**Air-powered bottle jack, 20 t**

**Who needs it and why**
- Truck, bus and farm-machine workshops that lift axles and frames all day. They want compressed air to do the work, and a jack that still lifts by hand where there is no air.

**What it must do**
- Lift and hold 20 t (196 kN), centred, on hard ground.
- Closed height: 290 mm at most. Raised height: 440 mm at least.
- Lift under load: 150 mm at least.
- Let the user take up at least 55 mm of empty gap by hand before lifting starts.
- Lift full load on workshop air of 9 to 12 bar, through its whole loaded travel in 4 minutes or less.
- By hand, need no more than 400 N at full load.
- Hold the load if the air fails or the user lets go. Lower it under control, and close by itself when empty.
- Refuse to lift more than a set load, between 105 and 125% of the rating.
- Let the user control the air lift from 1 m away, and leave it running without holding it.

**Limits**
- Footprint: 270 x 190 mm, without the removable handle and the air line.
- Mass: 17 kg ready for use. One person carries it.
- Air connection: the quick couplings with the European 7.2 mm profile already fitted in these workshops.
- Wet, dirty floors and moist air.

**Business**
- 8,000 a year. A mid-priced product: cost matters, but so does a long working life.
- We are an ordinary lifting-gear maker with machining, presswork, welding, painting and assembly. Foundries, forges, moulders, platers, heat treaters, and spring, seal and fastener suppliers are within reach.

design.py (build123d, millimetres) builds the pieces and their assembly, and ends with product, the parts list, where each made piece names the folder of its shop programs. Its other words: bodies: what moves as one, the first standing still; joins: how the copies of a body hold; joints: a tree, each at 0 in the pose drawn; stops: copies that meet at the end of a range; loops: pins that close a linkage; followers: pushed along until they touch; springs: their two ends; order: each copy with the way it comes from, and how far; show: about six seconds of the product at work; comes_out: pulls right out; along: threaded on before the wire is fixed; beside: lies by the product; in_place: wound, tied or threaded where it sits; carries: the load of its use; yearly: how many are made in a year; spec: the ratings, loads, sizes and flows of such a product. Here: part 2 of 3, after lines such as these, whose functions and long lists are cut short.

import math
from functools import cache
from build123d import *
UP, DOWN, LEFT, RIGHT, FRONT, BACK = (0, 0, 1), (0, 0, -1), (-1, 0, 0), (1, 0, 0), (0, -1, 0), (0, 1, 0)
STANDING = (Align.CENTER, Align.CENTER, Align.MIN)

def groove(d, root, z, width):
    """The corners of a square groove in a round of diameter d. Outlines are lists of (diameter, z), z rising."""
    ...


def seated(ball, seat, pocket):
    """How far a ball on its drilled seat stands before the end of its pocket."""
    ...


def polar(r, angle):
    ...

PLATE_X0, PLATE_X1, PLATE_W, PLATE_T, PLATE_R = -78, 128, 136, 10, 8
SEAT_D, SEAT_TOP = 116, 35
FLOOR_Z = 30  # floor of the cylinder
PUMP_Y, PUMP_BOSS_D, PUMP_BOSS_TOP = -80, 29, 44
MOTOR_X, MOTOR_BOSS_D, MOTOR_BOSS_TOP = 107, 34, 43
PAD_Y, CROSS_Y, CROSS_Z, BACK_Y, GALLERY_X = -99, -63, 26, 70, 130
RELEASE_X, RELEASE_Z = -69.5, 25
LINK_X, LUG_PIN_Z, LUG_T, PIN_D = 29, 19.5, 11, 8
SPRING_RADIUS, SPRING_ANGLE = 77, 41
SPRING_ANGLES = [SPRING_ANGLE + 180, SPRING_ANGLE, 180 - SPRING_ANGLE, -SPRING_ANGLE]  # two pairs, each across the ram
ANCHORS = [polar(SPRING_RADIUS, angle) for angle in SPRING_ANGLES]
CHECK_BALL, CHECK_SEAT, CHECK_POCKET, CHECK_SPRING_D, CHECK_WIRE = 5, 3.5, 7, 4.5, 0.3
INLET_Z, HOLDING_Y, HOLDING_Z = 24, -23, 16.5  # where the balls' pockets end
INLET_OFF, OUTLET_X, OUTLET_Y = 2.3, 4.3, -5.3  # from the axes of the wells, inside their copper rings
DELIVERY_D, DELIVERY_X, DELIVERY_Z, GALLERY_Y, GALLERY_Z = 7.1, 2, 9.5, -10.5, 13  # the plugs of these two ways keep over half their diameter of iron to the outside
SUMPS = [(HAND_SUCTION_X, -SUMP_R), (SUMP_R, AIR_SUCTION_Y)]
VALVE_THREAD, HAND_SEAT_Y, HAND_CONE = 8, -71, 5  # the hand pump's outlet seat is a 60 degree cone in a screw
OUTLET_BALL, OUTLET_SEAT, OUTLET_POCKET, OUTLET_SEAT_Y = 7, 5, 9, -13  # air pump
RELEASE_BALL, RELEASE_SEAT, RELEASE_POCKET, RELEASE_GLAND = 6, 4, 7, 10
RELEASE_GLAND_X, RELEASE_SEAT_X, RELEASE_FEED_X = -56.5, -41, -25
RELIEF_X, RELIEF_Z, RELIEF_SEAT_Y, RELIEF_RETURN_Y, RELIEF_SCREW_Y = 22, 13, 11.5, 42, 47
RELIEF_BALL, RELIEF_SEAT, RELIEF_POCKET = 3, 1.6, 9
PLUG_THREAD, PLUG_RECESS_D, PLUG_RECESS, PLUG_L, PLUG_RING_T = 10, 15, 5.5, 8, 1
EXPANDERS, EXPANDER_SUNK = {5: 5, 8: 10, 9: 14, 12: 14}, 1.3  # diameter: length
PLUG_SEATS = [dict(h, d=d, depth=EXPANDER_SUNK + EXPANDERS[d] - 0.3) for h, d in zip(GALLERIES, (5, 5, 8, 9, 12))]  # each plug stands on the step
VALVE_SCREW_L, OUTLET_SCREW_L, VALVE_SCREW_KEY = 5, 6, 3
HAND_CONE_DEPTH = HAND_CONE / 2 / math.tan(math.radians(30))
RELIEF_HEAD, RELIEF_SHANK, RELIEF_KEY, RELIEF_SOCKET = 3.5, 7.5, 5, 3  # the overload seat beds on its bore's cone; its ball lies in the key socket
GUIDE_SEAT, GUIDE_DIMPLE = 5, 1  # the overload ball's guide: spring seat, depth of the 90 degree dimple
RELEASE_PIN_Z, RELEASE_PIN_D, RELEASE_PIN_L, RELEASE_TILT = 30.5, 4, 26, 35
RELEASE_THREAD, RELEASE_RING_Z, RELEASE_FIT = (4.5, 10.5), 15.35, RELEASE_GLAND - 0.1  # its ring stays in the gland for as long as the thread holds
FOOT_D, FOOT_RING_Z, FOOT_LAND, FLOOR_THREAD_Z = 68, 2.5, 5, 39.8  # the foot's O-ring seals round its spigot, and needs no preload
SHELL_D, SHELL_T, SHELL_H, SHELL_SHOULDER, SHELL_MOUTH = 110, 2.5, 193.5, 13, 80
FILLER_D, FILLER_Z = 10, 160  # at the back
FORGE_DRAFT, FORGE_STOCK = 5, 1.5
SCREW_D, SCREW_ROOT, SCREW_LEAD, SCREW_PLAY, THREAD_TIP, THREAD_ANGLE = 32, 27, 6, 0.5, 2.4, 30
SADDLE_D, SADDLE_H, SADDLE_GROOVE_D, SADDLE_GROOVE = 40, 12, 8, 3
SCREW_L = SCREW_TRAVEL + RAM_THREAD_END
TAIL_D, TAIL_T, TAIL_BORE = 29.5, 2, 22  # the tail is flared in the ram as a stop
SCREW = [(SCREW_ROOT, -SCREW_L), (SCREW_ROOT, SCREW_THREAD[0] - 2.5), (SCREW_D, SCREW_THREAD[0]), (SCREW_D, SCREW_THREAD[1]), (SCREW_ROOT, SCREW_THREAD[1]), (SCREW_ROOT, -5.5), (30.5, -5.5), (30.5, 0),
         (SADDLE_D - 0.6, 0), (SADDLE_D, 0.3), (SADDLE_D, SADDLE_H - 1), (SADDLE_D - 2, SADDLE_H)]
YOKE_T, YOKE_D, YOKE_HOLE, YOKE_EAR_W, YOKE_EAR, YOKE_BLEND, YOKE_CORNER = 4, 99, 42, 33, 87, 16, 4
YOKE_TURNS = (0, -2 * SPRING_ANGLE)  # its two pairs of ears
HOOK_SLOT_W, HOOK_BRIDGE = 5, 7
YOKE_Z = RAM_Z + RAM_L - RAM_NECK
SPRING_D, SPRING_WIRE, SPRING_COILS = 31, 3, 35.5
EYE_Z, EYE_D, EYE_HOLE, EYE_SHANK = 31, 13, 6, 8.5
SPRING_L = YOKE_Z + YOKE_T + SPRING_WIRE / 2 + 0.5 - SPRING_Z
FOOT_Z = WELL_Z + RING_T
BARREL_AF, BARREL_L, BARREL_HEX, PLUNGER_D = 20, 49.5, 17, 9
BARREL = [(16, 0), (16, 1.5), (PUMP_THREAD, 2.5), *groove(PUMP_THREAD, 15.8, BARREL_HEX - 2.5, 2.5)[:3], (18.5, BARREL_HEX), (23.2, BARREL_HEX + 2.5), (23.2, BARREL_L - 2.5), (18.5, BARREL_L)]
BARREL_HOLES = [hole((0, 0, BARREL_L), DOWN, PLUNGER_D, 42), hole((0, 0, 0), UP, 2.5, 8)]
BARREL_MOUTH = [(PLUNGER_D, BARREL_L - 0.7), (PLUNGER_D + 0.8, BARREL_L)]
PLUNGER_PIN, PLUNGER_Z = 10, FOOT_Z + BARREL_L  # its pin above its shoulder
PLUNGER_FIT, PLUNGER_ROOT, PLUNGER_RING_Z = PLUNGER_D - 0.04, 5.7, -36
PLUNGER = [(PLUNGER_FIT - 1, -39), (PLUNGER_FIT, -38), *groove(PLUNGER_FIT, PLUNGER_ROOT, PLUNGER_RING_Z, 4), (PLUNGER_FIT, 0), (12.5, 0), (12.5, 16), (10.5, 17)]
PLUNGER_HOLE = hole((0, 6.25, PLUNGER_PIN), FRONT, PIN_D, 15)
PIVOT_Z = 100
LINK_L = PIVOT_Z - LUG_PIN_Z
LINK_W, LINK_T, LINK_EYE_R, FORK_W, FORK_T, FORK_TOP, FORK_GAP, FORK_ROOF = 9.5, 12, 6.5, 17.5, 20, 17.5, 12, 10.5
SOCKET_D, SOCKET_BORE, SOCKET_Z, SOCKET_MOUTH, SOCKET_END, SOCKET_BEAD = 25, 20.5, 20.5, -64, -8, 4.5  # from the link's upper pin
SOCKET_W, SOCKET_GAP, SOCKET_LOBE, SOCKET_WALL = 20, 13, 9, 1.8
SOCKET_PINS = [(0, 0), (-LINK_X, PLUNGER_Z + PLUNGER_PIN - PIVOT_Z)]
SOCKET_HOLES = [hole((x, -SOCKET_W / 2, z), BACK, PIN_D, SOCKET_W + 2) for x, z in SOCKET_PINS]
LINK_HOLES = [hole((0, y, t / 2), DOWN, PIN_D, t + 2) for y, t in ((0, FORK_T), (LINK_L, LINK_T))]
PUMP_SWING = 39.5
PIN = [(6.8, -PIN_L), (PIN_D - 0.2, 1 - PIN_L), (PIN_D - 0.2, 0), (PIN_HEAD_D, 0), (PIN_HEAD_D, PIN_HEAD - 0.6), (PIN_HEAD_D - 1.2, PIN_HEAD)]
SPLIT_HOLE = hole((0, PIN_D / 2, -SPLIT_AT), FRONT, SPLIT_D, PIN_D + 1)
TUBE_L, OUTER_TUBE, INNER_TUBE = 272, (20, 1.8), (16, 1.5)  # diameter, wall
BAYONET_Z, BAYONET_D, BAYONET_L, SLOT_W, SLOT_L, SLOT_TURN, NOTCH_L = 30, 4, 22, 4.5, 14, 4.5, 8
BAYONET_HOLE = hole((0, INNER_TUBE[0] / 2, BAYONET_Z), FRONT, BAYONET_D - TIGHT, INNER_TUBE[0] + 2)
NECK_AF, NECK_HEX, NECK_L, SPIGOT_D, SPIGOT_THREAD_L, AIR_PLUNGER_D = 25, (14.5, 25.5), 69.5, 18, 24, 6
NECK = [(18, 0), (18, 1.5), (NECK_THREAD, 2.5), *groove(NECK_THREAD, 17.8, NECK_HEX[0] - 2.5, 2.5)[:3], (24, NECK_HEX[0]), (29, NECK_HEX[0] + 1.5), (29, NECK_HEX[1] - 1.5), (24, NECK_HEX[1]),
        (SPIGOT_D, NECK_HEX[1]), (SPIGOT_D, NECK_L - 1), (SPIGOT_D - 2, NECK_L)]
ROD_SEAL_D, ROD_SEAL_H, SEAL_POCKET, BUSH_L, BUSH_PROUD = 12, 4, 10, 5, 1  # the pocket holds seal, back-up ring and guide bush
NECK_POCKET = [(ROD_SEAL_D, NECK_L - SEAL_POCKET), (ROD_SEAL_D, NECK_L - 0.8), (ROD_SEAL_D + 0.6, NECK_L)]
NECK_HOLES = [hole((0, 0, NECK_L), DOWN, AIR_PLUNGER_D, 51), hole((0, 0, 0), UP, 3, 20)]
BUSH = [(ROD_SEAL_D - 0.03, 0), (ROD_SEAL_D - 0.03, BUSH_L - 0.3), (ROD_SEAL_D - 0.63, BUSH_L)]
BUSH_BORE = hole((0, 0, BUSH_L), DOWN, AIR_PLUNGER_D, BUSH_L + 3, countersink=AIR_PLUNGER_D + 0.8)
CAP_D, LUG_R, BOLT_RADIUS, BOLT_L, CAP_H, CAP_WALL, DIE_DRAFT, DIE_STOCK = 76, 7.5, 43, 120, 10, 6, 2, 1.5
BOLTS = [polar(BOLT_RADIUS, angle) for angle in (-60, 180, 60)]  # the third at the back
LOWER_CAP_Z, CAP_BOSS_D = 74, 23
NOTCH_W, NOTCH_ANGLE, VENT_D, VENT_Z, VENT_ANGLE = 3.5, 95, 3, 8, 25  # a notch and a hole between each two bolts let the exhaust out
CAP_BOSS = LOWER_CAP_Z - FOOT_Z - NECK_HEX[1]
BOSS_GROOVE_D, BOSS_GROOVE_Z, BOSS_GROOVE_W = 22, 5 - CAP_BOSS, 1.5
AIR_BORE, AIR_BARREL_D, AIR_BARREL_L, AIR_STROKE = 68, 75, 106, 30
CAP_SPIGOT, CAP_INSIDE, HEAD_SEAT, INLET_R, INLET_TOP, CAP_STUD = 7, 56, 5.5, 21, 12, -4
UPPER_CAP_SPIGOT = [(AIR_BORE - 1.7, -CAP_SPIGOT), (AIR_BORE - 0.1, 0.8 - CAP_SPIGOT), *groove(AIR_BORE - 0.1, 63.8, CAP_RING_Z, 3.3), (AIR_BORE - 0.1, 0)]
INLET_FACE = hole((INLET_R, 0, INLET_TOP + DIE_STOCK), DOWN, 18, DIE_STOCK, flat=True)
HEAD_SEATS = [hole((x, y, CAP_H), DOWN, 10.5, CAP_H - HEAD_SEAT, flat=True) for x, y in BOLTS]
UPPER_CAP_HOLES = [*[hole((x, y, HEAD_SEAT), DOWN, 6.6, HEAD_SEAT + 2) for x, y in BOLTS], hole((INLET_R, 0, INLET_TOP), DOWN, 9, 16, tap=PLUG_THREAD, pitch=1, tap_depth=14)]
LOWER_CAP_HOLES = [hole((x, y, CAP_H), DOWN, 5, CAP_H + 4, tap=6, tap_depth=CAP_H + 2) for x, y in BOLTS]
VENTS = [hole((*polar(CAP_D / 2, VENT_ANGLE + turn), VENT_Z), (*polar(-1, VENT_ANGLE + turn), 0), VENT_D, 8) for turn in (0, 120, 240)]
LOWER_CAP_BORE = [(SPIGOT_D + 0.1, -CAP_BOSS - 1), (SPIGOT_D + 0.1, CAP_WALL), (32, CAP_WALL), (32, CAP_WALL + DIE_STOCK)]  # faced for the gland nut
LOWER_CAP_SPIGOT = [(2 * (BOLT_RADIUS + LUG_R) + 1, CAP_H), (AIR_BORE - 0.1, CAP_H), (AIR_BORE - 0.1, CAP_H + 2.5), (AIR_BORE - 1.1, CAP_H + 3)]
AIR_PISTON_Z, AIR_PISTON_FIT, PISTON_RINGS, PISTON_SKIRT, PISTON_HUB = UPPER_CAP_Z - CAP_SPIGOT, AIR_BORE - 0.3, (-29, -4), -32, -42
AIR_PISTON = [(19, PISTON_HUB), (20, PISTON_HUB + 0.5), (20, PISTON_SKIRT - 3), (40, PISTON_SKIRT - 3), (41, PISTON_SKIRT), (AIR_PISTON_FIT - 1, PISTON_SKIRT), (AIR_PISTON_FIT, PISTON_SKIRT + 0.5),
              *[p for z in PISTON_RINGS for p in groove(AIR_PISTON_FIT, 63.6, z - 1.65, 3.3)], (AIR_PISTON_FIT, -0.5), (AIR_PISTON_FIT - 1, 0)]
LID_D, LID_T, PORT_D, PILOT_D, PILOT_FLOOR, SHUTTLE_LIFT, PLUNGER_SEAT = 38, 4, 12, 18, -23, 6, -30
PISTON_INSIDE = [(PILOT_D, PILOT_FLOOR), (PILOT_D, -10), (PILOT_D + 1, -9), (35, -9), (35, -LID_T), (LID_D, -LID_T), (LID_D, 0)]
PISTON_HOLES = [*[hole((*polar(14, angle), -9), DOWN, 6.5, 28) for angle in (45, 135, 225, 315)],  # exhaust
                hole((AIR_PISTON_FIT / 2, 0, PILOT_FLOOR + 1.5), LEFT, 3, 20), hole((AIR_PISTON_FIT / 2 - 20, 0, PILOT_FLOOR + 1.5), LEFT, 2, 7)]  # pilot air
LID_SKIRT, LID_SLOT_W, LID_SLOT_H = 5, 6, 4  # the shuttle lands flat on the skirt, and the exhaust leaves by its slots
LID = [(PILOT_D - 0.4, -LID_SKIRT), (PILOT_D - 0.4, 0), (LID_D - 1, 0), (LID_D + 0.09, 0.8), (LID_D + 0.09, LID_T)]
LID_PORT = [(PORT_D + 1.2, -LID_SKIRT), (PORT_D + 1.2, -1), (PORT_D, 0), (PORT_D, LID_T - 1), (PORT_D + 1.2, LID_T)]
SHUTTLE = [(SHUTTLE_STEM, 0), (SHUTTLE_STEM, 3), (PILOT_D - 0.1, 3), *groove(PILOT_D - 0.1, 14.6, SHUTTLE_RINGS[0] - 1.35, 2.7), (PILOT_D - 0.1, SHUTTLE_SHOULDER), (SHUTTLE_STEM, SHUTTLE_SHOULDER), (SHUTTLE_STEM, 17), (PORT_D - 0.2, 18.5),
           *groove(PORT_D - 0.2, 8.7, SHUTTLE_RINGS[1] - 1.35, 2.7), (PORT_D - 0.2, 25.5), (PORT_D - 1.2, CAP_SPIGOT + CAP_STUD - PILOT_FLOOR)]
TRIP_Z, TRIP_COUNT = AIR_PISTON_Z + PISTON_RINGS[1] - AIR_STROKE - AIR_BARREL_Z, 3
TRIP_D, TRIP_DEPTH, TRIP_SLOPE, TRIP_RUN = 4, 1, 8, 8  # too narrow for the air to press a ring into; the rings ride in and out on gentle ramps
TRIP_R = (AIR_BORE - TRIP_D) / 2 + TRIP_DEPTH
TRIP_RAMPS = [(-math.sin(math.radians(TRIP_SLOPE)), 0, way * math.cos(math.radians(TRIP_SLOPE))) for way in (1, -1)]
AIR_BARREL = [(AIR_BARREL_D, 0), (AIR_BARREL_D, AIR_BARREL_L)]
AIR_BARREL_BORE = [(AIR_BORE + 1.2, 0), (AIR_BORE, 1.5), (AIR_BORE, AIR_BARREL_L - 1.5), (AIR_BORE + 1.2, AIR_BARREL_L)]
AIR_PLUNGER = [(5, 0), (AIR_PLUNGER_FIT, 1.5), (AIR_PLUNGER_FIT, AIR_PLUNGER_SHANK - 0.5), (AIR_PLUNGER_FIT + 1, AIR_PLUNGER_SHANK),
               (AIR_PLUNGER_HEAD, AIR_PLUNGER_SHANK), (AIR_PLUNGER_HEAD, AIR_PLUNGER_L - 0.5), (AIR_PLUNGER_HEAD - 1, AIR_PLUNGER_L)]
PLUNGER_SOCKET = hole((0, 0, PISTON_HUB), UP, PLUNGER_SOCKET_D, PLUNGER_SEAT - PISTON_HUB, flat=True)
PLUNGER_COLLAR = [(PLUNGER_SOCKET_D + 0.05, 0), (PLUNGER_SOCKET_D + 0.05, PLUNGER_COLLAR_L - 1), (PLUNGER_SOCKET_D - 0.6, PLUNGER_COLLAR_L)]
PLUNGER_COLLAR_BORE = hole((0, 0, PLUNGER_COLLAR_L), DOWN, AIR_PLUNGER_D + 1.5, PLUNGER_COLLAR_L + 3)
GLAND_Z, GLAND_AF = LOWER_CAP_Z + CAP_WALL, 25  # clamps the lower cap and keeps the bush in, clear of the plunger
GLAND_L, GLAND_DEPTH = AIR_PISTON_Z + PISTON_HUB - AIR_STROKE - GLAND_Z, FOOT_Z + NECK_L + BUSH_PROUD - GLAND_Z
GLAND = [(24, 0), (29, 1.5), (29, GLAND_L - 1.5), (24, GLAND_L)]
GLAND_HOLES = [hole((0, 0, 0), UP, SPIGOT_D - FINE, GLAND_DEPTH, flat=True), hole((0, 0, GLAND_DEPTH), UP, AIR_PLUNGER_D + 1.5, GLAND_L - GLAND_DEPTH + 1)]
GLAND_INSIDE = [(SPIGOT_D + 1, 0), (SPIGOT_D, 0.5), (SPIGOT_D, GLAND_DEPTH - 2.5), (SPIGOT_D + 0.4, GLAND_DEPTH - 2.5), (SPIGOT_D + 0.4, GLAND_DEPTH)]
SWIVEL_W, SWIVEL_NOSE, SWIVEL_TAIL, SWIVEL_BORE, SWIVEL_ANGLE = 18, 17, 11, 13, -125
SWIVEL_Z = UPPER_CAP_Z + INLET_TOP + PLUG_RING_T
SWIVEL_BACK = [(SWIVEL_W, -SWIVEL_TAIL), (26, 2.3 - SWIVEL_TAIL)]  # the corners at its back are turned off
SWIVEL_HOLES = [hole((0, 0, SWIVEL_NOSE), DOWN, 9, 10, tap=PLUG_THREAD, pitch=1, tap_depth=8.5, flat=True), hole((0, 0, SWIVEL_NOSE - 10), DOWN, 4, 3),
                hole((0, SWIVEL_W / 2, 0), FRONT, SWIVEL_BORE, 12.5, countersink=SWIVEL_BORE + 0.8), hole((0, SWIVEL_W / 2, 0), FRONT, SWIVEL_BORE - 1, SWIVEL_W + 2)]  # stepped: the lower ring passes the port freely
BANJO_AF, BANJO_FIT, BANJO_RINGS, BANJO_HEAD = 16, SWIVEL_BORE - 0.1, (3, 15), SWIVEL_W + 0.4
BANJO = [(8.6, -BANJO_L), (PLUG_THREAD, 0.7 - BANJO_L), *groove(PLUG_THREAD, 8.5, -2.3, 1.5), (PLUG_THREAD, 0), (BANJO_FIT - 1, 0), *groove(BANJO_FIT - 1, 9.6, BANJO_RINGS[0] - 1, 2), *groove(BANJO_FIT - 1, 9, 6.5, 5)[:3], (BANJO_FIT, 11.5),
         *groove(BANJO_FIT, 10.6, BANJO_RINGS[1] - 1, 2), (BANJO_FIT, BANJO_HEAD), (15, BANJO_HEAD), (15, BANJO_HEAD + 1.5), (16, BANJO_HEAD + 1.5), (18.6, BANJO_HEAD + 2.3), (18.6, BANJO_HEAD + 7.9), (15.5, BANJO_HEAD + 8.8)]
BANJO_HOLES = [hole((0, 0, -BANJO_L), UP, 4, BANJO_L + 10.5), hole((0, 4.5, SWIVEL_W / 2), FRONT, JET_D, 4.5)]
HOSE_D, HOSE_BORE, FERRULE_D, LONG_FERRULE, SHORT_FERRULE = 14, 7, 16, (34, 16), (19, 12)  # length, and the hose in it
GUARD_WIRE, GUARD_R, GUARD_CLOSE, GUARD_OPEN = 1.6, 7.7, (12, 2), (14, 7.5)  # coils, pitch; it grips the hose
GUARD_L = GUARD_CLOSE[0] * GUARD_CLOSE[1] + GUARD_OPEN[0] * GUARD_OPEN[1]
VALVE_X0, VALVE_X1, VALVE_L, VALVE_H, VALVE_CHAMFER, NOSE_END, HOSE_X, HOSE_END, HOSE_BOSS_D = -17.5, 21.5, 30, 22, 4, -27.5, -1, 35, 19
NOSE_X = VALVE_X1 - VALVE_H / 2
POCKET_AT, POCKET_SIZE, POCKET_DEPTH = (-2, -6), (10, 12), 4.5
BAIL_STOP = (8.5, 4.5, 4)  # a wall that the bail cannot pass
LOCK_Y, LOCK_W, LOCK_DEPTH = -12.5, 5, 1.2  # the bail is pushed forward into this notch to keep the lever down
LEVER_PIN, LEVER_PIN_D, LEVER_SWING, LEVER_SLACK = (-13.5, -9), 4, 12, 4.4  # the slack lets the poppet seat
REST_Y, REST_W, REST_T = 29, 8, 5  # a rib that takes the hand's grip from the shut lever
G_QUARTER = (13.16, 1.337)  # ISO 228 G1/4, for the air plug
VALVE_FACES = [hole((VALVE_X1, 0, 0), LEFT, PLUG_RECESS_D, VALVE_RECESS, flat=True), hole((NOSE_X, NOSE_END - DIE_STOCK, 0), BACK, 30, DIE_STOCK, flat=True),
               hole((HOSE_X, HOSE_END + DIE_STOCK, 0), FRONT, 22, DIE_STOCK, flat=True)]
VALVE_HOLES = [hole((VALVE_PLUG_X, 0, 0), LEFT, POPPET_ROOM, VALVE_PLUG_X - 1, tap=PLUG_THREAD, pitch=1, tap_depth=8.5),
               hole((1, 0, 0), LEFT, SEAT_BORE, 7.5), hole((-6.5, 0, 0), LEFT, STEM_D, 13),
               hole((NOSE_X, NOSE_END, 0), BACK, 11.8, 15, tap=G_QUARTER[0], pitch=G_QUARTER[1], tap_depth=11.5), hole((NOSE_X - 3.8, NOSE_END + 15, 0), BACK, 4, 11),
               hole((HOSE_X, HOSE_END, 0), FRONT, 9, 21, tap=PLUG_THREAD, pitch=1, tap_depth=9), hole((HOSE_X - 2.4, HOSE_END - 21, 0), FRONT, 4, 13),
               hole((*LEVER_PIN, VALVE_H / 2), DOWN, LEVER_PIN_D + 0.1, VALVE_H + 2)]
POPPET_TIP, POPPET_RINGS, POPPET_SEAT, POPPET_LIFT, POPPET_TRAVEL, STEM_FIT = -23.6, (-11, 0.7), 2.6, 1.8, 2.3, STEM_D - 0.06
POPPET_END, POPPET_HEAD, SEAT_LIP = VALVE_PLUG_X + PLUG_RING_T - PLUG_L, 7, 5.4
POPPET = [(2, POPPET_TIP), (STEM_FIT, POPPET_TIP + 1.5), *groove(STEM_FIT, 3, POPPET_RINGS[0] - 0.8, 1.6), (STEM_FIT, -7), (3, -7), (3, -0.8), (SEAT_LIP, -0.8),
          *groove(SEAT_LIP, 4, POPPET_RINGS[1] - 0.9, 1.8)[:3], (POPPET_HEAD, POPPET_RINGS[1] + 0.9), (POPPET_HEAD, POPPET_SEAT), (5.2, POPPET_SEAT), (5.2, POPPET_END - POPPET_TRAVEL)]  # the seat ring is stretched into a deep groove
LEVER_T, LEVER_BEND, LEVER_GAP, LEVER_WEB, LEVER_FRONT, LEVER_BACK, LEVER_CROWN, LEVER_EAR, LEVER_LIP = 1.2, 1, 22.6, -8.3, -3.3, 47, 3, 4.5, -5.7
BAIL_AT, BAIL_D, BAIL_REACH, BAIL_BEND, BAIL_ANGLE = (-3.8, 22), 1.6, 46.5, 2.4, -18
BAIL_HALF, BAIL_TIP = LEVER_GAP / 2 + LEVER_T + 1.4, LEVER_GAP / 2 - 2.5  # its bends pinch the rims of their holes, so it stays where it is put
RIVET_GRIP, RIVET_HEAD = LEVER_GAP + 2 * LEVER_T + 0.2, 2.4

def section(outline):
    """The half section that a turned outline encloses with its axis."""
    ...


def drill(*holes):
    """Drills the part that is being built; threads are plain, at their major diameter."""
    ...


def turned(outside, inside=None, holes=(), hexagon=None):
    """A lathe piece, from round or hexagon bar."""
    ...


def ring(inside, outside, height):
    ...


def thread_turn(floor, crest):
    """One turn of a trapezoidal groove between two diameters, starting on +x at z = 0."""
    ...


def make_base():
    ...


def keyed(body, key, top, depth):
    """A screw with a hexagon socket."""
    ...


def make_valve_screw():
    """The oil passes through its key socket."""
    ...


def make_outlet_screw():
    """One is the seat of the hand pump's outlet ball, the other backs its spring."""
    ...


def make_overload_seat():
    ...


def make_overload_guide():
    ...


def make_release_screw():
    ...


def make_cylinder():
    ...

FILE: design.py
def saddle_screw(tail):
    turn = thread_turn(SCREW_ROOT + 0.02, SCREW_D)
    with BuildPart() as screw:
        revolve(section(SCREW[:4]), Axis.Z)
        for k in range(2, SCREW_L // SCREW_LEAD + 2):
            add(Pos(0, 0, -k * SCREW_LEAD) * turn, mode=Mode.SUBTRACT)
        revolve(section(SCREW[4:]), Axis.Z)
        revolve(section(tail), Axis.Z)
        revolve(section([(TAIL_BORE, tail[0][1]), (TAIL_BORE, 2 - SCREW_L)]), Axis.Z, mode=Mode.SUBTRACT)
        with Locations((0, 0, SADDLE_H - SADDLE_GROOVE + SADDLE_GROOVE_D / 2)):  # cross grooves
            for across in ((90, 0, 0), (0, 90, 0)):
                Cylinder(SADDLE_GROOVE_D / 2, SADDLE_D + 2, rotation=across, mode=Mode.SUBTRACT)
    return screw.part


def make_saddle_screw():
    return saddle_screw([(TAIL_D, -SCREW_L - TAIL_T), (TAIL_D, -SCREW_L)])

# ---- Spring plate
def make_spring_plate():
    with BuildPart() as plate:
        with BuildSketch():
            Circle(YOKE_D / 2)
            for turn in YOKE_TURNS:
                Rectangle(2 * YOKE_EAR, YOKE_EAR_W, rotation=turn)
            fillet([v for v in vertices() if math.hypot(v.X, v.Y) < YOKE_D / 2 + 1 and abs(v.Y) > 1], YOKE_BLEND)
            fillet([v for v in vertices() if math.hypot(v.X, v.Y) > YOKE_EAR + 0.5], YOKE_CORNER)
        extrude(amount=YOKE_T)
        with BuildSketch(Plane.XY.offset(-2)):
            Circle(YOKE_HOLE / 2)
            for turn in YOKE_TURNS:
                with PolarLocations(SPRING_RADIUS, 2, turn):  # each hook lies over the bridge between a slot and a notch
                    with Locations((-HOOK_BRIDGE / 2 - 5, 0), (HOOK_BRIDGE / 2 + 5, 0)):
                        SlotOverall(10, HOOK_SLOT_W)
        extrude(amount=YOKE_T + 4, mode=Mode.SUBTRACT)
    return plate.part


def make_return_spring():
    r = (SPRING_D - SPRING_WIRE) / 2
    with BuildPart() as spring:
        with BuildSketch(Plane.XZ):
            with BuildLine():
                Line((-r, 2 * r), (-r, r))
                ThreePointArc((-r, r), (0, 0), (r, r))
                offset(amount=SPRING_WIRE / 2 - 0.1, side=Side.LEFT)
            make_face()
        extrude(amount=SPRING_WIRE / 3, both=True)
        add(spring.part.rotate(Axis((0, 0, SPRING_L / 2), (0, 1, 0)), 180))
        with Locations((0, 0, 2 * r)):
            add(ring(SPRING_D - 2 * SPRING_WIRE, SPRING_D, SPRING_L - 4 * r))
    return spring.part


# ---- Hand pump
def make_pump_barrel():
    return turned(BARREL, BARREL_MOUTH, BARREL_HOLES, BARREL_AF)


def make_pump_plunger():
    return turned(PLUNGER, holes=[PLUNGER_HOLE])


def link_forging():
    with BuildPart() as link:
        with BuildSketch():
            with Locations((0, (LINK_L + FORK_ROOF + 2) / 2)):
                Rectangle(LINK_W, LINK_L - FORK_ROOF - 2)
            with Locations((0, LINK_L)):
                Circle(LINK_EYE_R)
        extrude(amount=LINK_T / 2, taper=FORGE_DRAFT)
        with BuildSketch():
            Circle(FORK_W / 2)
            Rectangle(FORK_W, FORK_TOP, align=(Align.CENTER, Align.MIN))
            fillet(vertices().group_by(Axis.Y)[-1], 3)
        extrude(amount=FORK_T / 2, taper=FORGE_DRAFT)
        fillet(link.faces().sort_by(Axis.Z)[-1].edges(), 1.5)
        mirror(about=Plane.XY)
    return link.part


def make_link():
    with BuildPart() as link:
        add(link_forging())
        with Locations((0, FORK_ROOF, 0)):
            Box(FORK_W + 2, 30, FORK_GAP, align=(Align.CENTER, Align.MAX, Align.CENTER), mode=Mode.SUBTRACT)
        drill(*LINK_HOLES)
    return link.part


def socket_body():
    """The socket's outside: tube, beaded mouth and the block of both cheeks."""
    x, z = SOCKET_PINS[1]
    with BuildPart() as body:
        with BuildSketch(Plane.XZ):
            with BuildLine():
                tail = CenterArc((0, 0), SOCKET_LOBE, -100, 135)
                lobe = CenterArc((x, z), SOCKET_LOBE, -140, 105)
                Polyline(tail @ 1, (SOCKET_END, SOCKET_Z + 7), (SOCKET_MOUTH + 10, SOCKET_Z + 7), (SOCKET_MOUTH + 10, SOCKET_Z - 12), (x - 12, z + 6), lobe @ 0)
                ThreePointArc(lobe @ 1, (x / 2 + 1, z + 1), tail @ 0)
            make_face()
        extrude(amount=SOCKET_W / 2, both=True)
        fillet([e for side in body.faces().filter_by(Axis.Y) for e in side.edges()], 0.8)
        with BuildSketch(Plane.YZ.offset(SOCKET_END)):
            with Locations((0, SOCKET_Z)):
                Circle(SOCKET_D / 2)
        extrude(amount=SOCKET_MOUTH + SOCKET_BEAD / 2 - SOCKET_END)
        with BuildPart(Plane.YZ.offset(SOCKET_MOUTH) * Pos(0, SOCKET_Z)) as bead:
            Cylinder(SOCKET_D / 2 + 3, SOCKET_BEAD, align=STANDING)
            fillet(bead.edges().filter_by(GeomType.CIRCLE), 2.2)
    return body.part


def socket_cores():
    """The bore for the handle, and the gap between the cheeks; the gap's rear wall stops flat on the link."""
    inner = SOCKET_LOBE - SOCKET_WALL
    with BuildPart() as bore:
        revolve(section([(SOCKET_BORE + 6, SOCKET_MOUTH - 2), (SOCKET_BORE + 6, SOCKET_MOUTH), (SOCKET_BORE, SOCKET_MOUTH + 2), (SOCKET_BORE, SOCKET_END - 2.5)]), Axis.Z)
    with BuildPart() as gap:
        with BuildSketch(Plane.XZ):
            Circle(inner)
            Polygon((0, 0), (0, inner), (SOCKET_MOUTH + 8, inner), (SOCKET_MOUTH + 8, -20), (inner + 4, -20), (inner + 4, -1.5 - 4 / math.tan(math.radians(PUMP_SWING))), (inner, -1.5), (inner, 0), align=None)
        extrude(amount=SOCKET_GAP / 2, both=True)
    return Plane.YZ * Pos(0, SOCKET_Z) * bore.part, gap.part


def make_socket():
    with BuildPart() as socket:
        add(socket_body())
        for core in socket_cores():
            add(core, mode=Mode.SUBTRACT)
        drill(*SOCKET_HOLES)
    return socket.part


def make_pivot_pin():
    return turned(PIN, holes=[SPLIT_HOLE])


def make_outer_handle():
    d, wall = OUTER_TUBE
    with BuildPart() as tube:
        add(ring(d - 2 * wall, d, TUBE_L))
        with BuildSketch(Plane.YZ):  # bayonet slot
            SlotCenterPoint((0, SLOT_L / 2 - 2), (0, SLOT_L), SLOT_W)
            SlotCenterPoint((-SLOT_TURN / 2, SLOT_L), (0, SLOT_L), SLOT_W)
        extrude(amount=d, mode=Mode.SUBTRACT)
    return tube.part

def make_inner_handle():
    d, wall = INNER_TUBE
    with BuildPart() as tube:
        add(ring(d - 2 * wall, d, TUBE_L))
        with BuildSketch(Plane.YZ):  # notches for the release screw's cross pin
            SlotCenterPoint((0, TUBE_L), (0, TUBE_L - NOTCH_L), SLOT_W)
        extrude(amount=d, both=True, mode=Mode.SUBTRACT)
        drill(BAYONET_HOLE)
    return tube.part

# ---- Air motor
def make_motor_neck():
    return turned(NECK, NECK_POCKET, NECK_HOLES, NECK_AF)


def make_gland_bush():
    return turned(BUSH, holes=[BUSH_BORE])


def make_gland_nut():
    return turned(GLAND, GLAND_INSIDE, GLAND_HOLES, GLAND_AF)


def cap_outline():
    with BuildSketch() as outline:
        Circle(CAP_D / 2)
        with Locations(*BOLTS):
            Circle(LUG_R)
        fillet([v for v in vertices() if abs(math.hypot(v.X, v.Y) - CAP_D / 2) < 0.01 and abs(v.Y) > 1], 8)
    return outline.sketch


def lower_cap_casting():
    foot, face, rim = -CAP_BOSS - DIE_STOCK, CAP_H + DIE_STOCK, LOWER_CAP_SPIGOT[-1][1]
    with BuildPart() as cap:
        extrude(Plane.XY.offset(face) * cap_outline(), amount=-face, taper=DIE_DRAFT)
        fillet(cap.edges().group_by(Axis.Z)[0], 1)
        revolve(section([(AIR_BORE + 2 * DIE_STOCK, face), (AIR_BORE + 2 * DIE_STOCK - 0.3, rim)]), Axis.Z)  # centres the barrel
        revolve(section([(AIR_BORE - 10, CAP_WALL), (AIR_BORE - 7, CAP_WALL + 1.5), (AIR_BORE - 6, rim)]), Axis.Z, mode=Mode.SUBTRACT)
        revolve(section([(CAP_BOSS_D - 0.6, foot), (CAP_BOSS_D + 0.4, -5.5), (CAP_BOSS_D + 3, -4), (62, 0), (30, CAP_WALL), (27, CAP_WALL + 1)]), Axis.Z)  # boss, and a cone that bears the thrust
        revolve(section([(SPIGOT_D - 4, foot), (SPIGOT_D - 2.5, CAP_WALL + 1)]), Axis.Z, mode=Mode.SUBTRACT)
        with BuildSketch(Plane.XY.offset(CAP_WALL + 0.5)):  # exhaust notches under the barrel's end
            with PolarLocations(CAP_D / 2 - 4, len(BOLTS), NOTCH_ANGLE):
                Rectangle(14, NOTCH_W)
        extrude(amount=7, taper=-3, mode=Mode.SUBTRACT)
    return cap.part


def make_lower_cap():
    with BuildPart() as cap:
        add(lower_cap_casting())
        revolve(section([(LOWER_CAP_SPIGOT[0][0], -CAP_BOSS), *LOWER_CAP_SPIGOT]), Axis.Z, mode=Mode.INTERSECT)
        revolve(section(LOWER_CAP_BORE), Axis.Z, mode=Mode.SUBTRACT)
        with Locations((0, 0, BOSS_GROOVE_Z)):
            add(ring(BOSS_GROOVE_D, CAP_BOSS_D + 1, BOSS_GROOVE_W), mode=Mode.SUBTRACT)
        drill(*LOWER_CAP_HOLES, *VENTS)
    return cap.part


def upper_cap_casting(spigot):
    with BuildPart() as cap:
        extrude(cap_outline(), amount=CAP_H, taper=DIE_DRAFT)
        fillet(cap.edges().group_by(Axis.Z)[-1], 0.8)
        revolve(section(spigot), Axis.Z)
        revolve(section([(CAP_INSIDE + 1.5, spigot[0][1]), (CAP_INSIDE, CAP_H - 6.5), (CAP_INSIDE - 3, CAP_H - 5)]), Axis.Z, mode=Mode.SUBTRACT)
        revolve(section([(7, CAP_STUD), (8, CAP_H - 6.5), (11, CAP_H - 5)]), Axis.Z)  # shuts the shuttle
        with Locations((INLET_R, 0, CAP_H)):
            Cone(9, 7.5, INLET_TOP + DIE_STOCK - CAP_H, align=STANDING)
        with Locations((INLET_R, 0, 0.5)):  # lengthens the inlet's thread
            Cone(8, 9, CAP_H - 5, align=STANDING)
    return cap.part


def make_upper_cap():
    with BuildPart() as cap:
        add(upper_cap_casting(UPPER_CAP_SPIGOT))
        drill(INLET_FACE, *HEAD_SEATS, *UPPER_CAP_HOLES)
    return cap.part


def make_motor_barrel():
    with BuildPart() as barrel:
        add(turned(AIR_BARREL, AIR_BARREL_BORE))
        with BuildPart(mode=Mode.PRIVATE) as trip:
            for ramp in TRIP_RAMPS:
                with BuildSketch(Plane.XY.offset(TRIP_Z)):
                    Circle(TRIP_D / 2)
                extrude(amount=TRIP_RUN, dir=ramp)
        with PolarLocations(TRIP_R, TRIP_COUNT):
            add(trip.part, mode=Mode.SUBTRACT)
    return barrel.part


def make_air_piston():
    return turned(AIR_PISTON, PISTON_INSIDE, [*PISTON_HOLES, PLUNGER_SOCKET])


def make_piston_lid():
    with BuildPart() as lid:
        add(turned(LID, LID_PORT))
        with BuildSketch(Plane.XY.offset(-LID_SKIRT)):
            Rectangle(PILOT_D + 2, LID_SLOT_W)
            Rectangle(LID_SLOT_W, PILOT_D + 2)
        extrude(amount=LID_SLOT_H, mode=Mode.SUBTRACT)
    return lid.part


def make_shuttle():
    return turned(SHUTTLE)


def make_air_plunger():
    return turned(AIR_PLUNGER)


def make_plunger_collar():
    return turned(PLUNGER_COLLAR, holes=[PLUNGER_COLLAR_BORE])


# ---- Air line
def make_swivel_block():
    with BuildPart() as block:
        revolve(section([*SWIVEL_BACK, (SWIVEL_BACK[1][0], SWIVEL_NOSE)]), Axis.Z)
        Box(SWIVEL_W, SWIVEL_W, 4 * SWIVEL_NOSE, mode=Mode.INTERSECT)
        drill(*SWIVEL_HOLES)
    return block.part


def make_hollow_bolt():
    return turned(BANJO, holes=BANJO_HOLES, hexagon=BANJO_AF)


def make_hose_guard():
    pitches = [pitch for coils, pitch in (GUARD_CLOSE, GUARD_OPEN) for _ in range(coils)]
    with BuildPart() as guard:
        with BuildLine() as path:
            for k, pitch in enumerate(pitches):
                Helix(pitch, pitch, GUARD_R, center=(0, 0, sum(pitches[:k])))
        with BuildSketch(Plane((GUARD_R, 0, 0), z_dir=BACK)):
            Circle(GUARD_WIRE / 2)
        sweep(path=path.line, is_frenet=True)
    return guard.part


def valve_casting():
    half, front = VALVE_H / 2, NOSE_END - DIE_STOCK
    with BuildPart() as body:
        with BuildSketch():
            Polygon((VALVE_X0, -VALVE_L / 2), (NOSE_X - half, -VALVE_L / 2), (NOSE_X - half, front), (VALVE_X1, front), (VALVE_X1, VALVE_L / 2), (VALVE_X0, VALVE_L / 2), align=None)
            fillet(vertices().sort_by_distance((VALVE_X0, VALVE_L))[0], 7)  # clears the bail's ends
            fillet(vertices().sort_by_distance((NOSE_X - half, -VALVE_L / 2))[0], 0.8)
        extrude(amount=half, taper=DIE_DRAFT)
        for x, side, length in ((VALVE_X1, 1, VALVE_L / 2 - front), (NOSE_X - half, -1, -VALVE_L / 2 - front)):  # the nose is an octagon
            with BuildSketch(Plane.XZ.offset(-front)):
                Polygon((x, half - VALVE_CHAMFER), (x, half), (x - side * VALVE_CHAMFER, half), align=None)
            extrude(amount=length, dir=BACK, mode=Mode.SUBTRACT)
        with BuildSketch():
            with Locations((VALVE_X1 + BAIL_STOP[0], VALVE_L / 2)):
                Rectangle(2 * BAIL_STOP[0], BAIL_STOP[1], align=Align.MAX)
        extrude(amount=BAIL_STOP[2] / 2, taper=DIE_DRAFT)
        with BuildSketch():
            with Locations((LEVER_PIN[0] + LEVER_WEB, REST_Y)):
                Rectangle(HOSE_X - LEVER_PIN[0] - LEVER_WEB, REST_W, align=(Align.MIN, Align.CENTER))
        extrude(amount=REST_T / 2, taper=DIE_DRAFT)
        with BuildSketch(Plane.XY.offset(half)):  # cored pocket
            with Locations(POCKET_AT):
                RectangleRounded(*POCKET_SIZE, 1.2)
        extrude(amount=-POCKET_DEPTH, taper=5, mode=Mode.SUBTRACT)
        mirror(about=Plane.XY)
        with Locations(Plane((HOSE_X, VALVE_L / 2 - 1, 0), z_dir=BACK)):
            Cylinder(HOSE_BOSS_D / 2, HOSE_END + DIE_STOCK - VALVE_L / 2 + 1, align=STANDING)
    return body.part


def make_valve_body():
    with BuildPart() as body:
        add(valve_casting())
        with Locations((VALVE_X1, LOCK_Y)):
            Box(2 * LOCK_DEPTH, LOCK_W, VALVE_H, mode=Mode.SUBTRACT)
        drill(*VALVE_FACES, *VALVE_HOLES)
    return body.part


def make_poppet():
    return turned(POPPET)


def lever_side():
    """A side of the lever, from its bend outward: the ear round the pin, then a low flange. Corners are (x, y, radius)."""
    root = LEVER_WEB + LEVER_BEND
    return [(root, LEVER_FRONT, 0), (-LEVER_EAR, LEVER_FRONT, 0), (-2.5, -LEVER_EAR, 2), (LEVER_EAR, -LEVER_EAR, 4), (LEVER_EAR, LEVER_EAR, 4), (-1, 14, 4), (-1, BAIL_AT[1] + 3, 4), (-3.5, LEVER_BACK, 1), (root, LEVER_BACK, 0)]


def make_lever():
    flat, outer = LEVER_GAP / 2 - LEVER_BEND, LEVER_BEND + LEVER_T
    with BuildPart() as lever:
        with BuildSketch(Plane.XY.offset(LEVER_GAP / 2)):  # side
            Polygon(*[(x, y) for x, y, r in lever_side()], align=None)
            for x, y, r in lever_side():
                if r:
                    fillet(vertices().sort_by_distance((x, y))[0], r)
            Circle(LEVER_PIN_D / 2 + 0.1, mode=Mode.SUBTRACT)
            with Locations(BAIL_AT):
                Circle(BAIL_D / 2 + 0.2, mode=Mode.SUBTRACT)
        extrude(amount=LEVER_T)
        with BuildSketch(Plane.XZ.offset(-LEVER_FRONT)):  # its bend
            with Locations((LEVER_WEB + LEVER_BEND, flat)):
                Circle(outer)
                Circle(LEVER_BEND, mode=Mode.SUBTRACT)
                Rectangle(outer, outer, align=(Align.MAX, Align.MIN), mode=Mode.INTERSECT)
        extrude(amount=LEVER_FRONT - LEVER_BACK)
        with BuildSketch():  # thumb plate and front lip, which stops on the body if the bail is swung clear
            with BuildLine():
                FilletPolyline((LEVER_WEB, LEVER_BACK + LEVER_CROWN), (LEVER_WEB, LEVER_FRONT - LEVER_BEND), (LEVER_LIP, LEVER_FRONT - LEVER_BEND), radius=LEVER_BEND)
                FilletPolyline((LEVER_WEB - LEVER_T, LEVER_BACK + LEVER_CROWN), (LEVER_WEB - LEVER_T, LEVER_FRONT - outer), (LEVER_LIP, LEVER_FRONT - outer), radius=outer)
                Line((LEVER_WEB, LEVER_BACK + LEVER_CROWN), (LEVER_WEB - LEVER_T, LEVER_BACK + LEVER_CROWN))
                Line((LEVER_LIP, LEVER_FRONT - LEVER_BEND), (LEVER_LIP, LEVER_FRONT - outer))
            make_face()
        extrude(amount=flat)
        mirror(about=Plane.XY)
        with BuildSketch(Plane.YZ):  # rounded end
            with BuildLine():
                crown = ThreePointArc((LEVER_BACK, -flat), (LEVER_BACK + LEVER_CROWN, 0), (LEVER_BACK, flat))
                Polyline(crown @ 1, (LEVER_BACK + 5, flat), (LEVER_BACK + 5, -flat), crown @ 0)
            make_face()
        extrude(amount=2 * LEVER_WEB, mode=Mode.SUBTRACT)
    return lever.part


def make_lock_bail():
    with BuildPart() as bail:
        with BuildLine(Plane.XZ) as path:
            FilletPolyline((0, BAIL_TIP), (0, BAIL_HALF), (BAIL_REACH, BAIL_HALF), (BAIL_REACH, -BAIL_HALF), (0, -BAIL_HALF), (0, -BAIL_TIP), radius=BAIL_BEND)
        with BuildSketch(Plane.XY.offset(BAIL_TIP)):
            Circle(BAIL_D / 2)
        sweep(path=path.line)
    return bail.part


# ---- Bought parts
def o_ring(bore, cord):
    with BuildPart() as piece:
        Torus((bore + cord) / 2, cord / 2)
    return piece.part


def ball(d):
    with BuildPart() as piece:
        Sphere(d / 2)
    return piece.part


def dowel(d, length):
    return turned([(d, 0), (d, length)])


def u_cup(inside, outside, h):
    """A lip seal with its heel on z = 0 and its lips toward -z, drawn free: they press 0.2 into both walls."""
    w = outside - inside
    lips = [(0.5, 0.55), (0.3, 1), (0.06, 1), (-0.4 / w, 0.82), (0.02, 0.4), (0.02, 0), (0.98, 0), (0.98, 0.4), (1 + 0.4 / w, 0.82), (0.94, 1), (0.7, 1)]
    with BuildPart() as seal:
        with BuildSketch(Plane.XZ):
            Polygon(*[((inside + w * r) / 2, -h * z) for r, z in lips], align=None)
        revolve(axis=Axis.Z)
    return seal.part


def socket_screw(outline, key, depth):
    return Rot(0, 0, 30) * keyed(turned(outline), key, outline[-1][1], depth)

def make_screw_plug():
    return socket_screw([(8.6, -PLUG_L), (PLUG_THREAD, 0.7 - PLUG_L), *groove(PLUG_THREAD, 8.4, -1.5, 1.5)[:3], (14, 0), (14, 2.5), (13, 3)], 5, 5)


def make_tie_bolt():
    return socket_screw([(4.8, -BOLT_L), (6, 0.6 - BOLT_L), (6, 0), (10, 0), (10, 5.4), (9, 6)], 5, 3.3)


def make_expander_plug(d):
    return turned([(d + 0.03, 0), (d + 0.03, EXPANDERS[d] - 0.3), (d - 1, EXPANDERS[d])])

def make_strainer():
    """A moulded thimble; the mesh over its windows is not drawn."""
    with BuildPart() as thimble:
        add(turned([(3.6, -5), (4.08, -4.5), (4.08, 0), (5, 0), (5, 16)], [(3, -5), (3, 14.5)]))
        with Locations((0, 0, 3)):
            Box(6, 2.2, 11, align=STANDING, mode=Mode.SUBTRACT)
    return thimble.part


def make_eye_bolt():
    shoulder = PLATE_T - EYE_Z
    with BuildPart() as bolt:
        revolve(section([(5, shoulder - 9), (6, shoulder - 8.5), (6, shoulder), (EYE_SHANK, shoulder), (EYE_SHANK, -8), (4, -4.5)]), Axis.Z)
        Torus((EYE_D + EYE_HOLE) / 4, (EYE_D - EYE_HOLE) / 4, rotation=(0, 90, 0))
    return bolt.part


def make_filler_plug():
    return turned([(8, -SHELL_T - 4), (FILLER_D + 1.6, -SHELL_T - 1), (FILLER_D + 1.6, -SHELL_T - 0.3), (FILLER_D + 0.6, -SHELL_T), (FILLER_D + 0.6, 0), (15, 0), (15, 1.5), (12, 2.5)])


def make_split_pin():
    with BuildPart() as pin:
        for side in (1, -1):  # the legs, bent apart behind the pin
            with BuildLine(Plane.XZ) as leg:
                FilletPolyline((side * 0.45, PIN_D / 2 + 1), (side * 0.45, -PIN_D / 2 - 1.2), (side * 4.5, -PIN_D / 2 - 2), radius=1)
            with BuildSketch(Plane.XY.offset(PIN_D / 2 + 1)):
                with Locations((side * 0.45, 0)):
                    Rectangle(0.8, 1)
            sweep(path=leg.line)
        with Locations((0, 0, PIN_D / 2 + 2)):
            Torus(1.3, 0.55, rotation=(90, 0, 0))
    return pin.part


def make_hose_end(length, grip):
    """A threaded tail with its crimped ferrule."""
    neck = length - grip - 2
    with BuildPart() as end:
        add(turned([(8.6, -PLUG_L), (PLUG_THREAD, 0.7 - PLUG_L), (PLUG_THREAD, 0), (14, 0), (14, 2), (13, 2.5), (14.5, 3), (14.5, neck - 1), (FERRULE_D, neck), (FERRULE_D, length - 0.4), (FERRULE_D - 0.8, length)],
                   [(5, -PLUG_L), (5, length)]))
        with Locations((0, 0, length - grip)):
            add(ring(HOSE_BORE, HOSE_D, grip), mode=Mode.SUBTRACT)
    return end.part


def make_hose():
    def on(place, z):
        return (place * Pos(0, 0, z)).position

    corners = [on(HOSE_ENDS[0], LONG_FERRULE[0] - LONG_FERRULE[1]), on(HOSE_ENDS[0], LONG_FERRULE[0] + 14), *map(Vector, HOSE_FRONT), on(GUARDS[0], -40), on(GUARDS[0], GUARD_L + 40),
               *map(Vector, HOSE_BACK), on(GUARDS[1], GUARD_L + 40), on(HOSE_ENDS[1], SHORT_FERRULE[0] - SHORT_FERRULE[1])]
    radii = [min(0.48 * abs(b - a), 0.48 * abs(c - b), 38) / math.tan(math.radians((b - a).get_angle(c - b) / 2)) for a, b, c in zip(corners, corners[1:], corners[2:])]
    with BuildPart() as hose:
        with BuildLine() as path:
            FilletPolyline(*corners, radius=radii)
        with BuildSketch(Plane(corners[0], z_dir=corners[1] - corners[0])):
            Circle(HOSE_D / 2)
            Circle(HOSE_BORE / 2, mode=Mode.SUBTRACT)
        sweep(path=path.line)
    return hose.part


def make_air_plug():
    """Quick-coupling plug, European 7.2 mm profile, G1/4; it has no flats, and is run in with a collet key."""
    return turned([(11.5, -9), (G_QUARTER[0], -8), (G_QUARTER[0], 0), (14, 0), (14, 3), (11, 4), (11, 8), (12, 9), (12, 13), (9.5, 14.5), (9.5, 17.5), (12, 19), (12, 21), (10, 23), (10, 29), (9, 30)], [(7.2, -9), (7.2, 30)])


def make_lever_rivet():
    with BuildPart() as rivet:
        with BuildSketch(Plane.XZ):
            with BuildLine():
                head = RadiusArc((3.5, 0), (0, RIVET_HEAD), -3.75)
                Polyline(head @ 1, (0, -RIVET_GRIP / 2), (LEVER_PIN_D / 2, -RIVET_GRIP / 2), (LEVER_PIN_D / 2, 0), head @ 0)
            make_face()
        revolve(axis=Axis.Z)
        mirror(about=Plane.XY.offset(-RIVET_GRIP / 2))
    return rivet.part


def make_pump_back_up_ring():
    with BuildPart() as split_ring:
        add(ring(PLUNGER_ROOT, PLUNGER_D, 1.2))
        Box(PLUNGER_D, 0.2, 6, rotation=(45, 0, 0), align=(Align.MIN, Align.CENTER, Align.CENTER), mode=Mode.SUBTRACT)
    return split_ring.part


# ---- Where things stand
def aim(at, along):
    return Plane(at, z_dir=along).location


def point(place, *local):
    return list((place * Pos(*local)).position)


def nest(d):
    """How far a check spring's end stands from its ball's centre."""
    return math.sqrt(d**2 - (CHECK_SPRING_D - 2 * CHECK_WIRE) ** 2) / 2


CHECK_SIT = seated(CHECK_BALL, CHECK_SEAT, CHECK_POCKET)
CHECK_SPRING_L = FOOT_Z - INLET_Z - CHECK_SIT - nest(CHECK_BALL)
CHECKS = {"hand inlet": aim((-INLET_OFF, PUMP_Y, INLET_Z + CHECK_SIT), UP), "air inlet": aim((MOTOR_X, INLET_OFF, INLET_Z + CHECK_SIT), UP),
          "holding": aim((DELIVERY_X, HOLDING_Y, HOLDING_Z + CHECK_SIT), UP), "hand outlet": aim((DELIVERY_X, HAND_SEAT_Y + CHECK_BALL - HAND_CONE_DEPTH, DELIVERY_Z), BACK),
          "air outlet": aim((MOTOR_X, OUTLET_SEAT_Y - seated(OUTLET_BALL, OUTLET_SEAT, OUTLET_POCKET), CROSS_Z), FRONT)}
CHECK_SPRINGS = {name: place * Pos(0, 0, nest(OUTLET_BALL if name == "air outlet" else CHECK_BALL)) for name, place in CHECKS.items()}
PLUGS = [aim((MOTOR_X, CROSS_Y + PLUG_RECESS, CROSS_Z), FRONT), aim((RELIEF_X, BACK_Y - PLUG_RECESS, RELIEF_Z), BACK)]
RELIEF_SEAT_AT = aim((RELIEF_X, RELIEF_SEAT_Y, RELIEF_Z), BACK)
RELIEF = RELIEF_SEAT_AT * Pos(0, 0, RELIEF_HEAD - RELIEF_SOCKET + seated(RELIEF_BALL, RELIEF_SEAT, RELIEF_KEY))
GUIDE_AT = RELIEF_BALL / 2 * math.sqrt(2) - GUIDE_DIMPLE
RELIEF_SPRING_D, RELIEF_WIRE, RELIEF_SPRING_L = 8.4, 1.6, RELIEF_SCREW_Y - RELIEF.position.Y - GUIDE_AT - GUIDE_SEAT
RELEASE = Pos(RELEASE_SEAT_X - seated(RELEASE_BALL, RELEASE_SEAT, RELEASE_POCKET) - RELEASE_BALL / 2, 0, RELEASE_Z) * Rot(RELEASE_TILT - 90, 0, 0) * Rot(0, -90, 0)
YOKE = Pos(0, 0, YOKE_Z) * Rot(0, 0, SPRING_ANGLE)
HOOKS = [Pos(x, y, 0) * Rot(0, 0, angle) for (x, y), angle in zip(ANCHORS, SPRING_ANGLES)]
PINS = [Pos(x, PUMP_Y, z) * Rot(90, 0, 0) for x, z in ((LINK_X, PIVOT_Z), (0, PLUNGER_Z + PLUNGER_PIN), (LINK_X, LUG_PIN_Z))]
MOTOR = Pos(MOTOR_X, 0, 0)
BUSH_AT = MOTOR * Pos(0, 0, GLAND_Z + GLAND_DEPTH - BUSH_L)
PISTON = MOTOR * Pos(0, 0, AIR_PISTON_Z)
MOTOR_SPRING_D, MOTOR_WIRE, MOTOR_SPRING_L = 51, 4.5, AIR_PISTON_Z + PISTON_SKIRT - GLAND_Z
BANJO_AT = MOTOR * Pos(INLET_R, 0, SWIVEL_Z)
SWIVEL = BANJO_AT * Pos(0, 0, BANJO_HEAD / 2) * Rot(0, 0, SWIVEL_ANGLE + 90) * Rot(90, 0, 0)
VALVE = Pos(184, -81.5, RIVET_GRIP / 2 + RIVET_HEAD)
ACROSS = VALVE * Rot(0, 90, 0)  # the poppet's axis
POPPET_SPRING_D, POPPET_WIRE, POPPET_SPRING_L = POPPET_HEAD, 0.8, POPPET_END - POPPET_SEAT
LEVER = VALVE * Pos(*LEVER_PIN) * Rot(0, 0, LEVER_SWING)
BAIL = LEVER * Pos(*BAIL_AT) * Rot(0, 0, BAIL_ANGLE)
HOSE_ENDS = [SWIVEL * Pos(0, 0, SWIVEL_NOSE + PLUG_RING_T), VALVE * aim((HOSE_X, HOSE_END + PLUG_RING_T, 0), BACK)]
GUARDS = [aim((-97, 188, GUARD_R + GUARD_WIRE / 2), (*polar(1, 32), 0)), HOSE_ENDS[1] * Pos(0, 0, SHORT_FERRULE[0] + 1)]
HOSE_FRONT = [(66, -82, 194), (30, -100, 161), (-6, -116, 121), (-58, -110, 90), (-115, -84, 64), (-170, -36, 36), (-188, 30, 26), (-166, 96, 16)]
HOSE_BACK = [(150, 255, 8)]
TUBES = [Pos(-111.5, -131, OUTER_TUBE[0] / 2) * Rot(0, 0, -2) * Rot(-90, 0, 0) * Rot(0, 0, -20), Pos(-131, -132, INNER_TUBE[0] / 2) * Rot(0, 0, -2) * Rot(-90, 0, 0)]

if __name__ == "__main__":
    check_ball, check_spring = ball(CHECK_BALL), ring(CHECK_SPRING_D - 2 * CHECK_WIRE, CHECK_SPRING_D, CHECK_SPRING_L)
    plug_ring, motor_ring, strainer, outlet_screw = ring(10.2, 13.5, PLUG_RING_T), o_ring(63, 2.5), make_strainer(), make_outlet_screw()
    screw_plug, valve_screw, eye_bolt, tie_bolt, hose_guard = make_screw_plug(), make_valve_screw(), make_eye_bolt(), make_tie_bolt(), make_hose_guard()
    pivot_pin, split_pin, return_spring = make_pivot_pin(), make_split_pin(), make_return_spring()
    expanders = [aim(h["at"], h["along"]) * Pos(0, 0, EXPANDER_SUNK) * make_expander_plug(h["d"]) for h in PLUG_SEATS]
    assembly = Compound(children=[
        Location() * make_base(),  # Base-1
        expanders[0],  # Expander plug 5-1
        expanders[1],  # Expander plug 5-2
        expanders[2],  # Expander plug 8-1
        expanders[3],  # Expander plug 9-1
        expanders[4],  # Expander plug 12-1
        *[Pos(x, y, SEAT_TOP) * strainer for x, y in SUMPS],  # Strainer
        *[place * check_ball for place in list(CHECKS.values())[:4]],  # Check ball
        CHECKS["air outlet"] * ball(OUTLET_BALL),  # Outlet ball-1
        *[place * check_spring for place in CHECK_SPRINGS.values()],  # Check spring
        CHECK_SPRINGS["hand outlet"] * Pos(0, 0, CHECK_SPRING_L) * outlet_screw,  # Outlet screw-1
        aim((DELIVERY_X, HAND_SEAT_Y - OUTLET_SCREW_L, DELIVERY_Z), BACK) * outlet_screw,  # Outlet screw-2
        CHECK_SPRINGS["holding"] * Pos(0, 0, CHECK_SPRING_L) * valve_screw,  # Valve screw-1
        RELIEF_SEAT_AT * make_overload_seat(),  # Overload seat-1
        RELIEF * ball(RELIEF_BALL),  # Overload ball-1
        RELIEF * Pos(0, 0, GUIDE_AT) * make_overload_guide(),  # Overload guide-1
        RELIEF * Pos(0, 0, GUIDE_AT + GUIDE_SEAT) * ring(RELIEF_SPRING_D - 2 * RELIEF_WIRE, RELIEF_SPRING_D, RELIEF_SPRING_L),  # Overload spring-1
        aim((RELIEF_X, RELIEF_SCREW_Y, RELIEF_Z), BACK) * valve_screw,  # Valve screw-2
        CHECK_SPRINGS["air outlet"] * Pos(0, 0, CHECK_SPRING_L) * valve_screw,  # Valve screw-3
        *[place * plug_ring for place in PLUGS],  # Plug ring
        *[place * Pos(0, 0, PLUG_RING_T) * screw_plug for place in PLUGS],  # Screw plug
        RELEASE * Pos(0, 0, -RELEASE_BALL / 2) * ball(RELEASE_BALL),  # Release ball-1
        RELEASE * make_release_screw(),  # Release screw-1
        RELEASE * Pos(0, 0, RELEASE_RING_Z) * o_ring(6.5, 2),  # Small O-ring-1
        RELEASE * Pos(0, RELEASE_PIN_L / 2, RELEASE_PIN_Z) * Rot(90, 0, 0) * dowel(RELEASE_PIN_D, RELEASE_PIN_L),  # Cross pin-1
        Pos(0, 0, FLOOR_Z + FOOT_RING_Z) * o_ring(64, 2),  # Foot O-ring-1
        Pos(0, 0, FLOOR_Z) * make_cylinder(),  # Cylinder-1
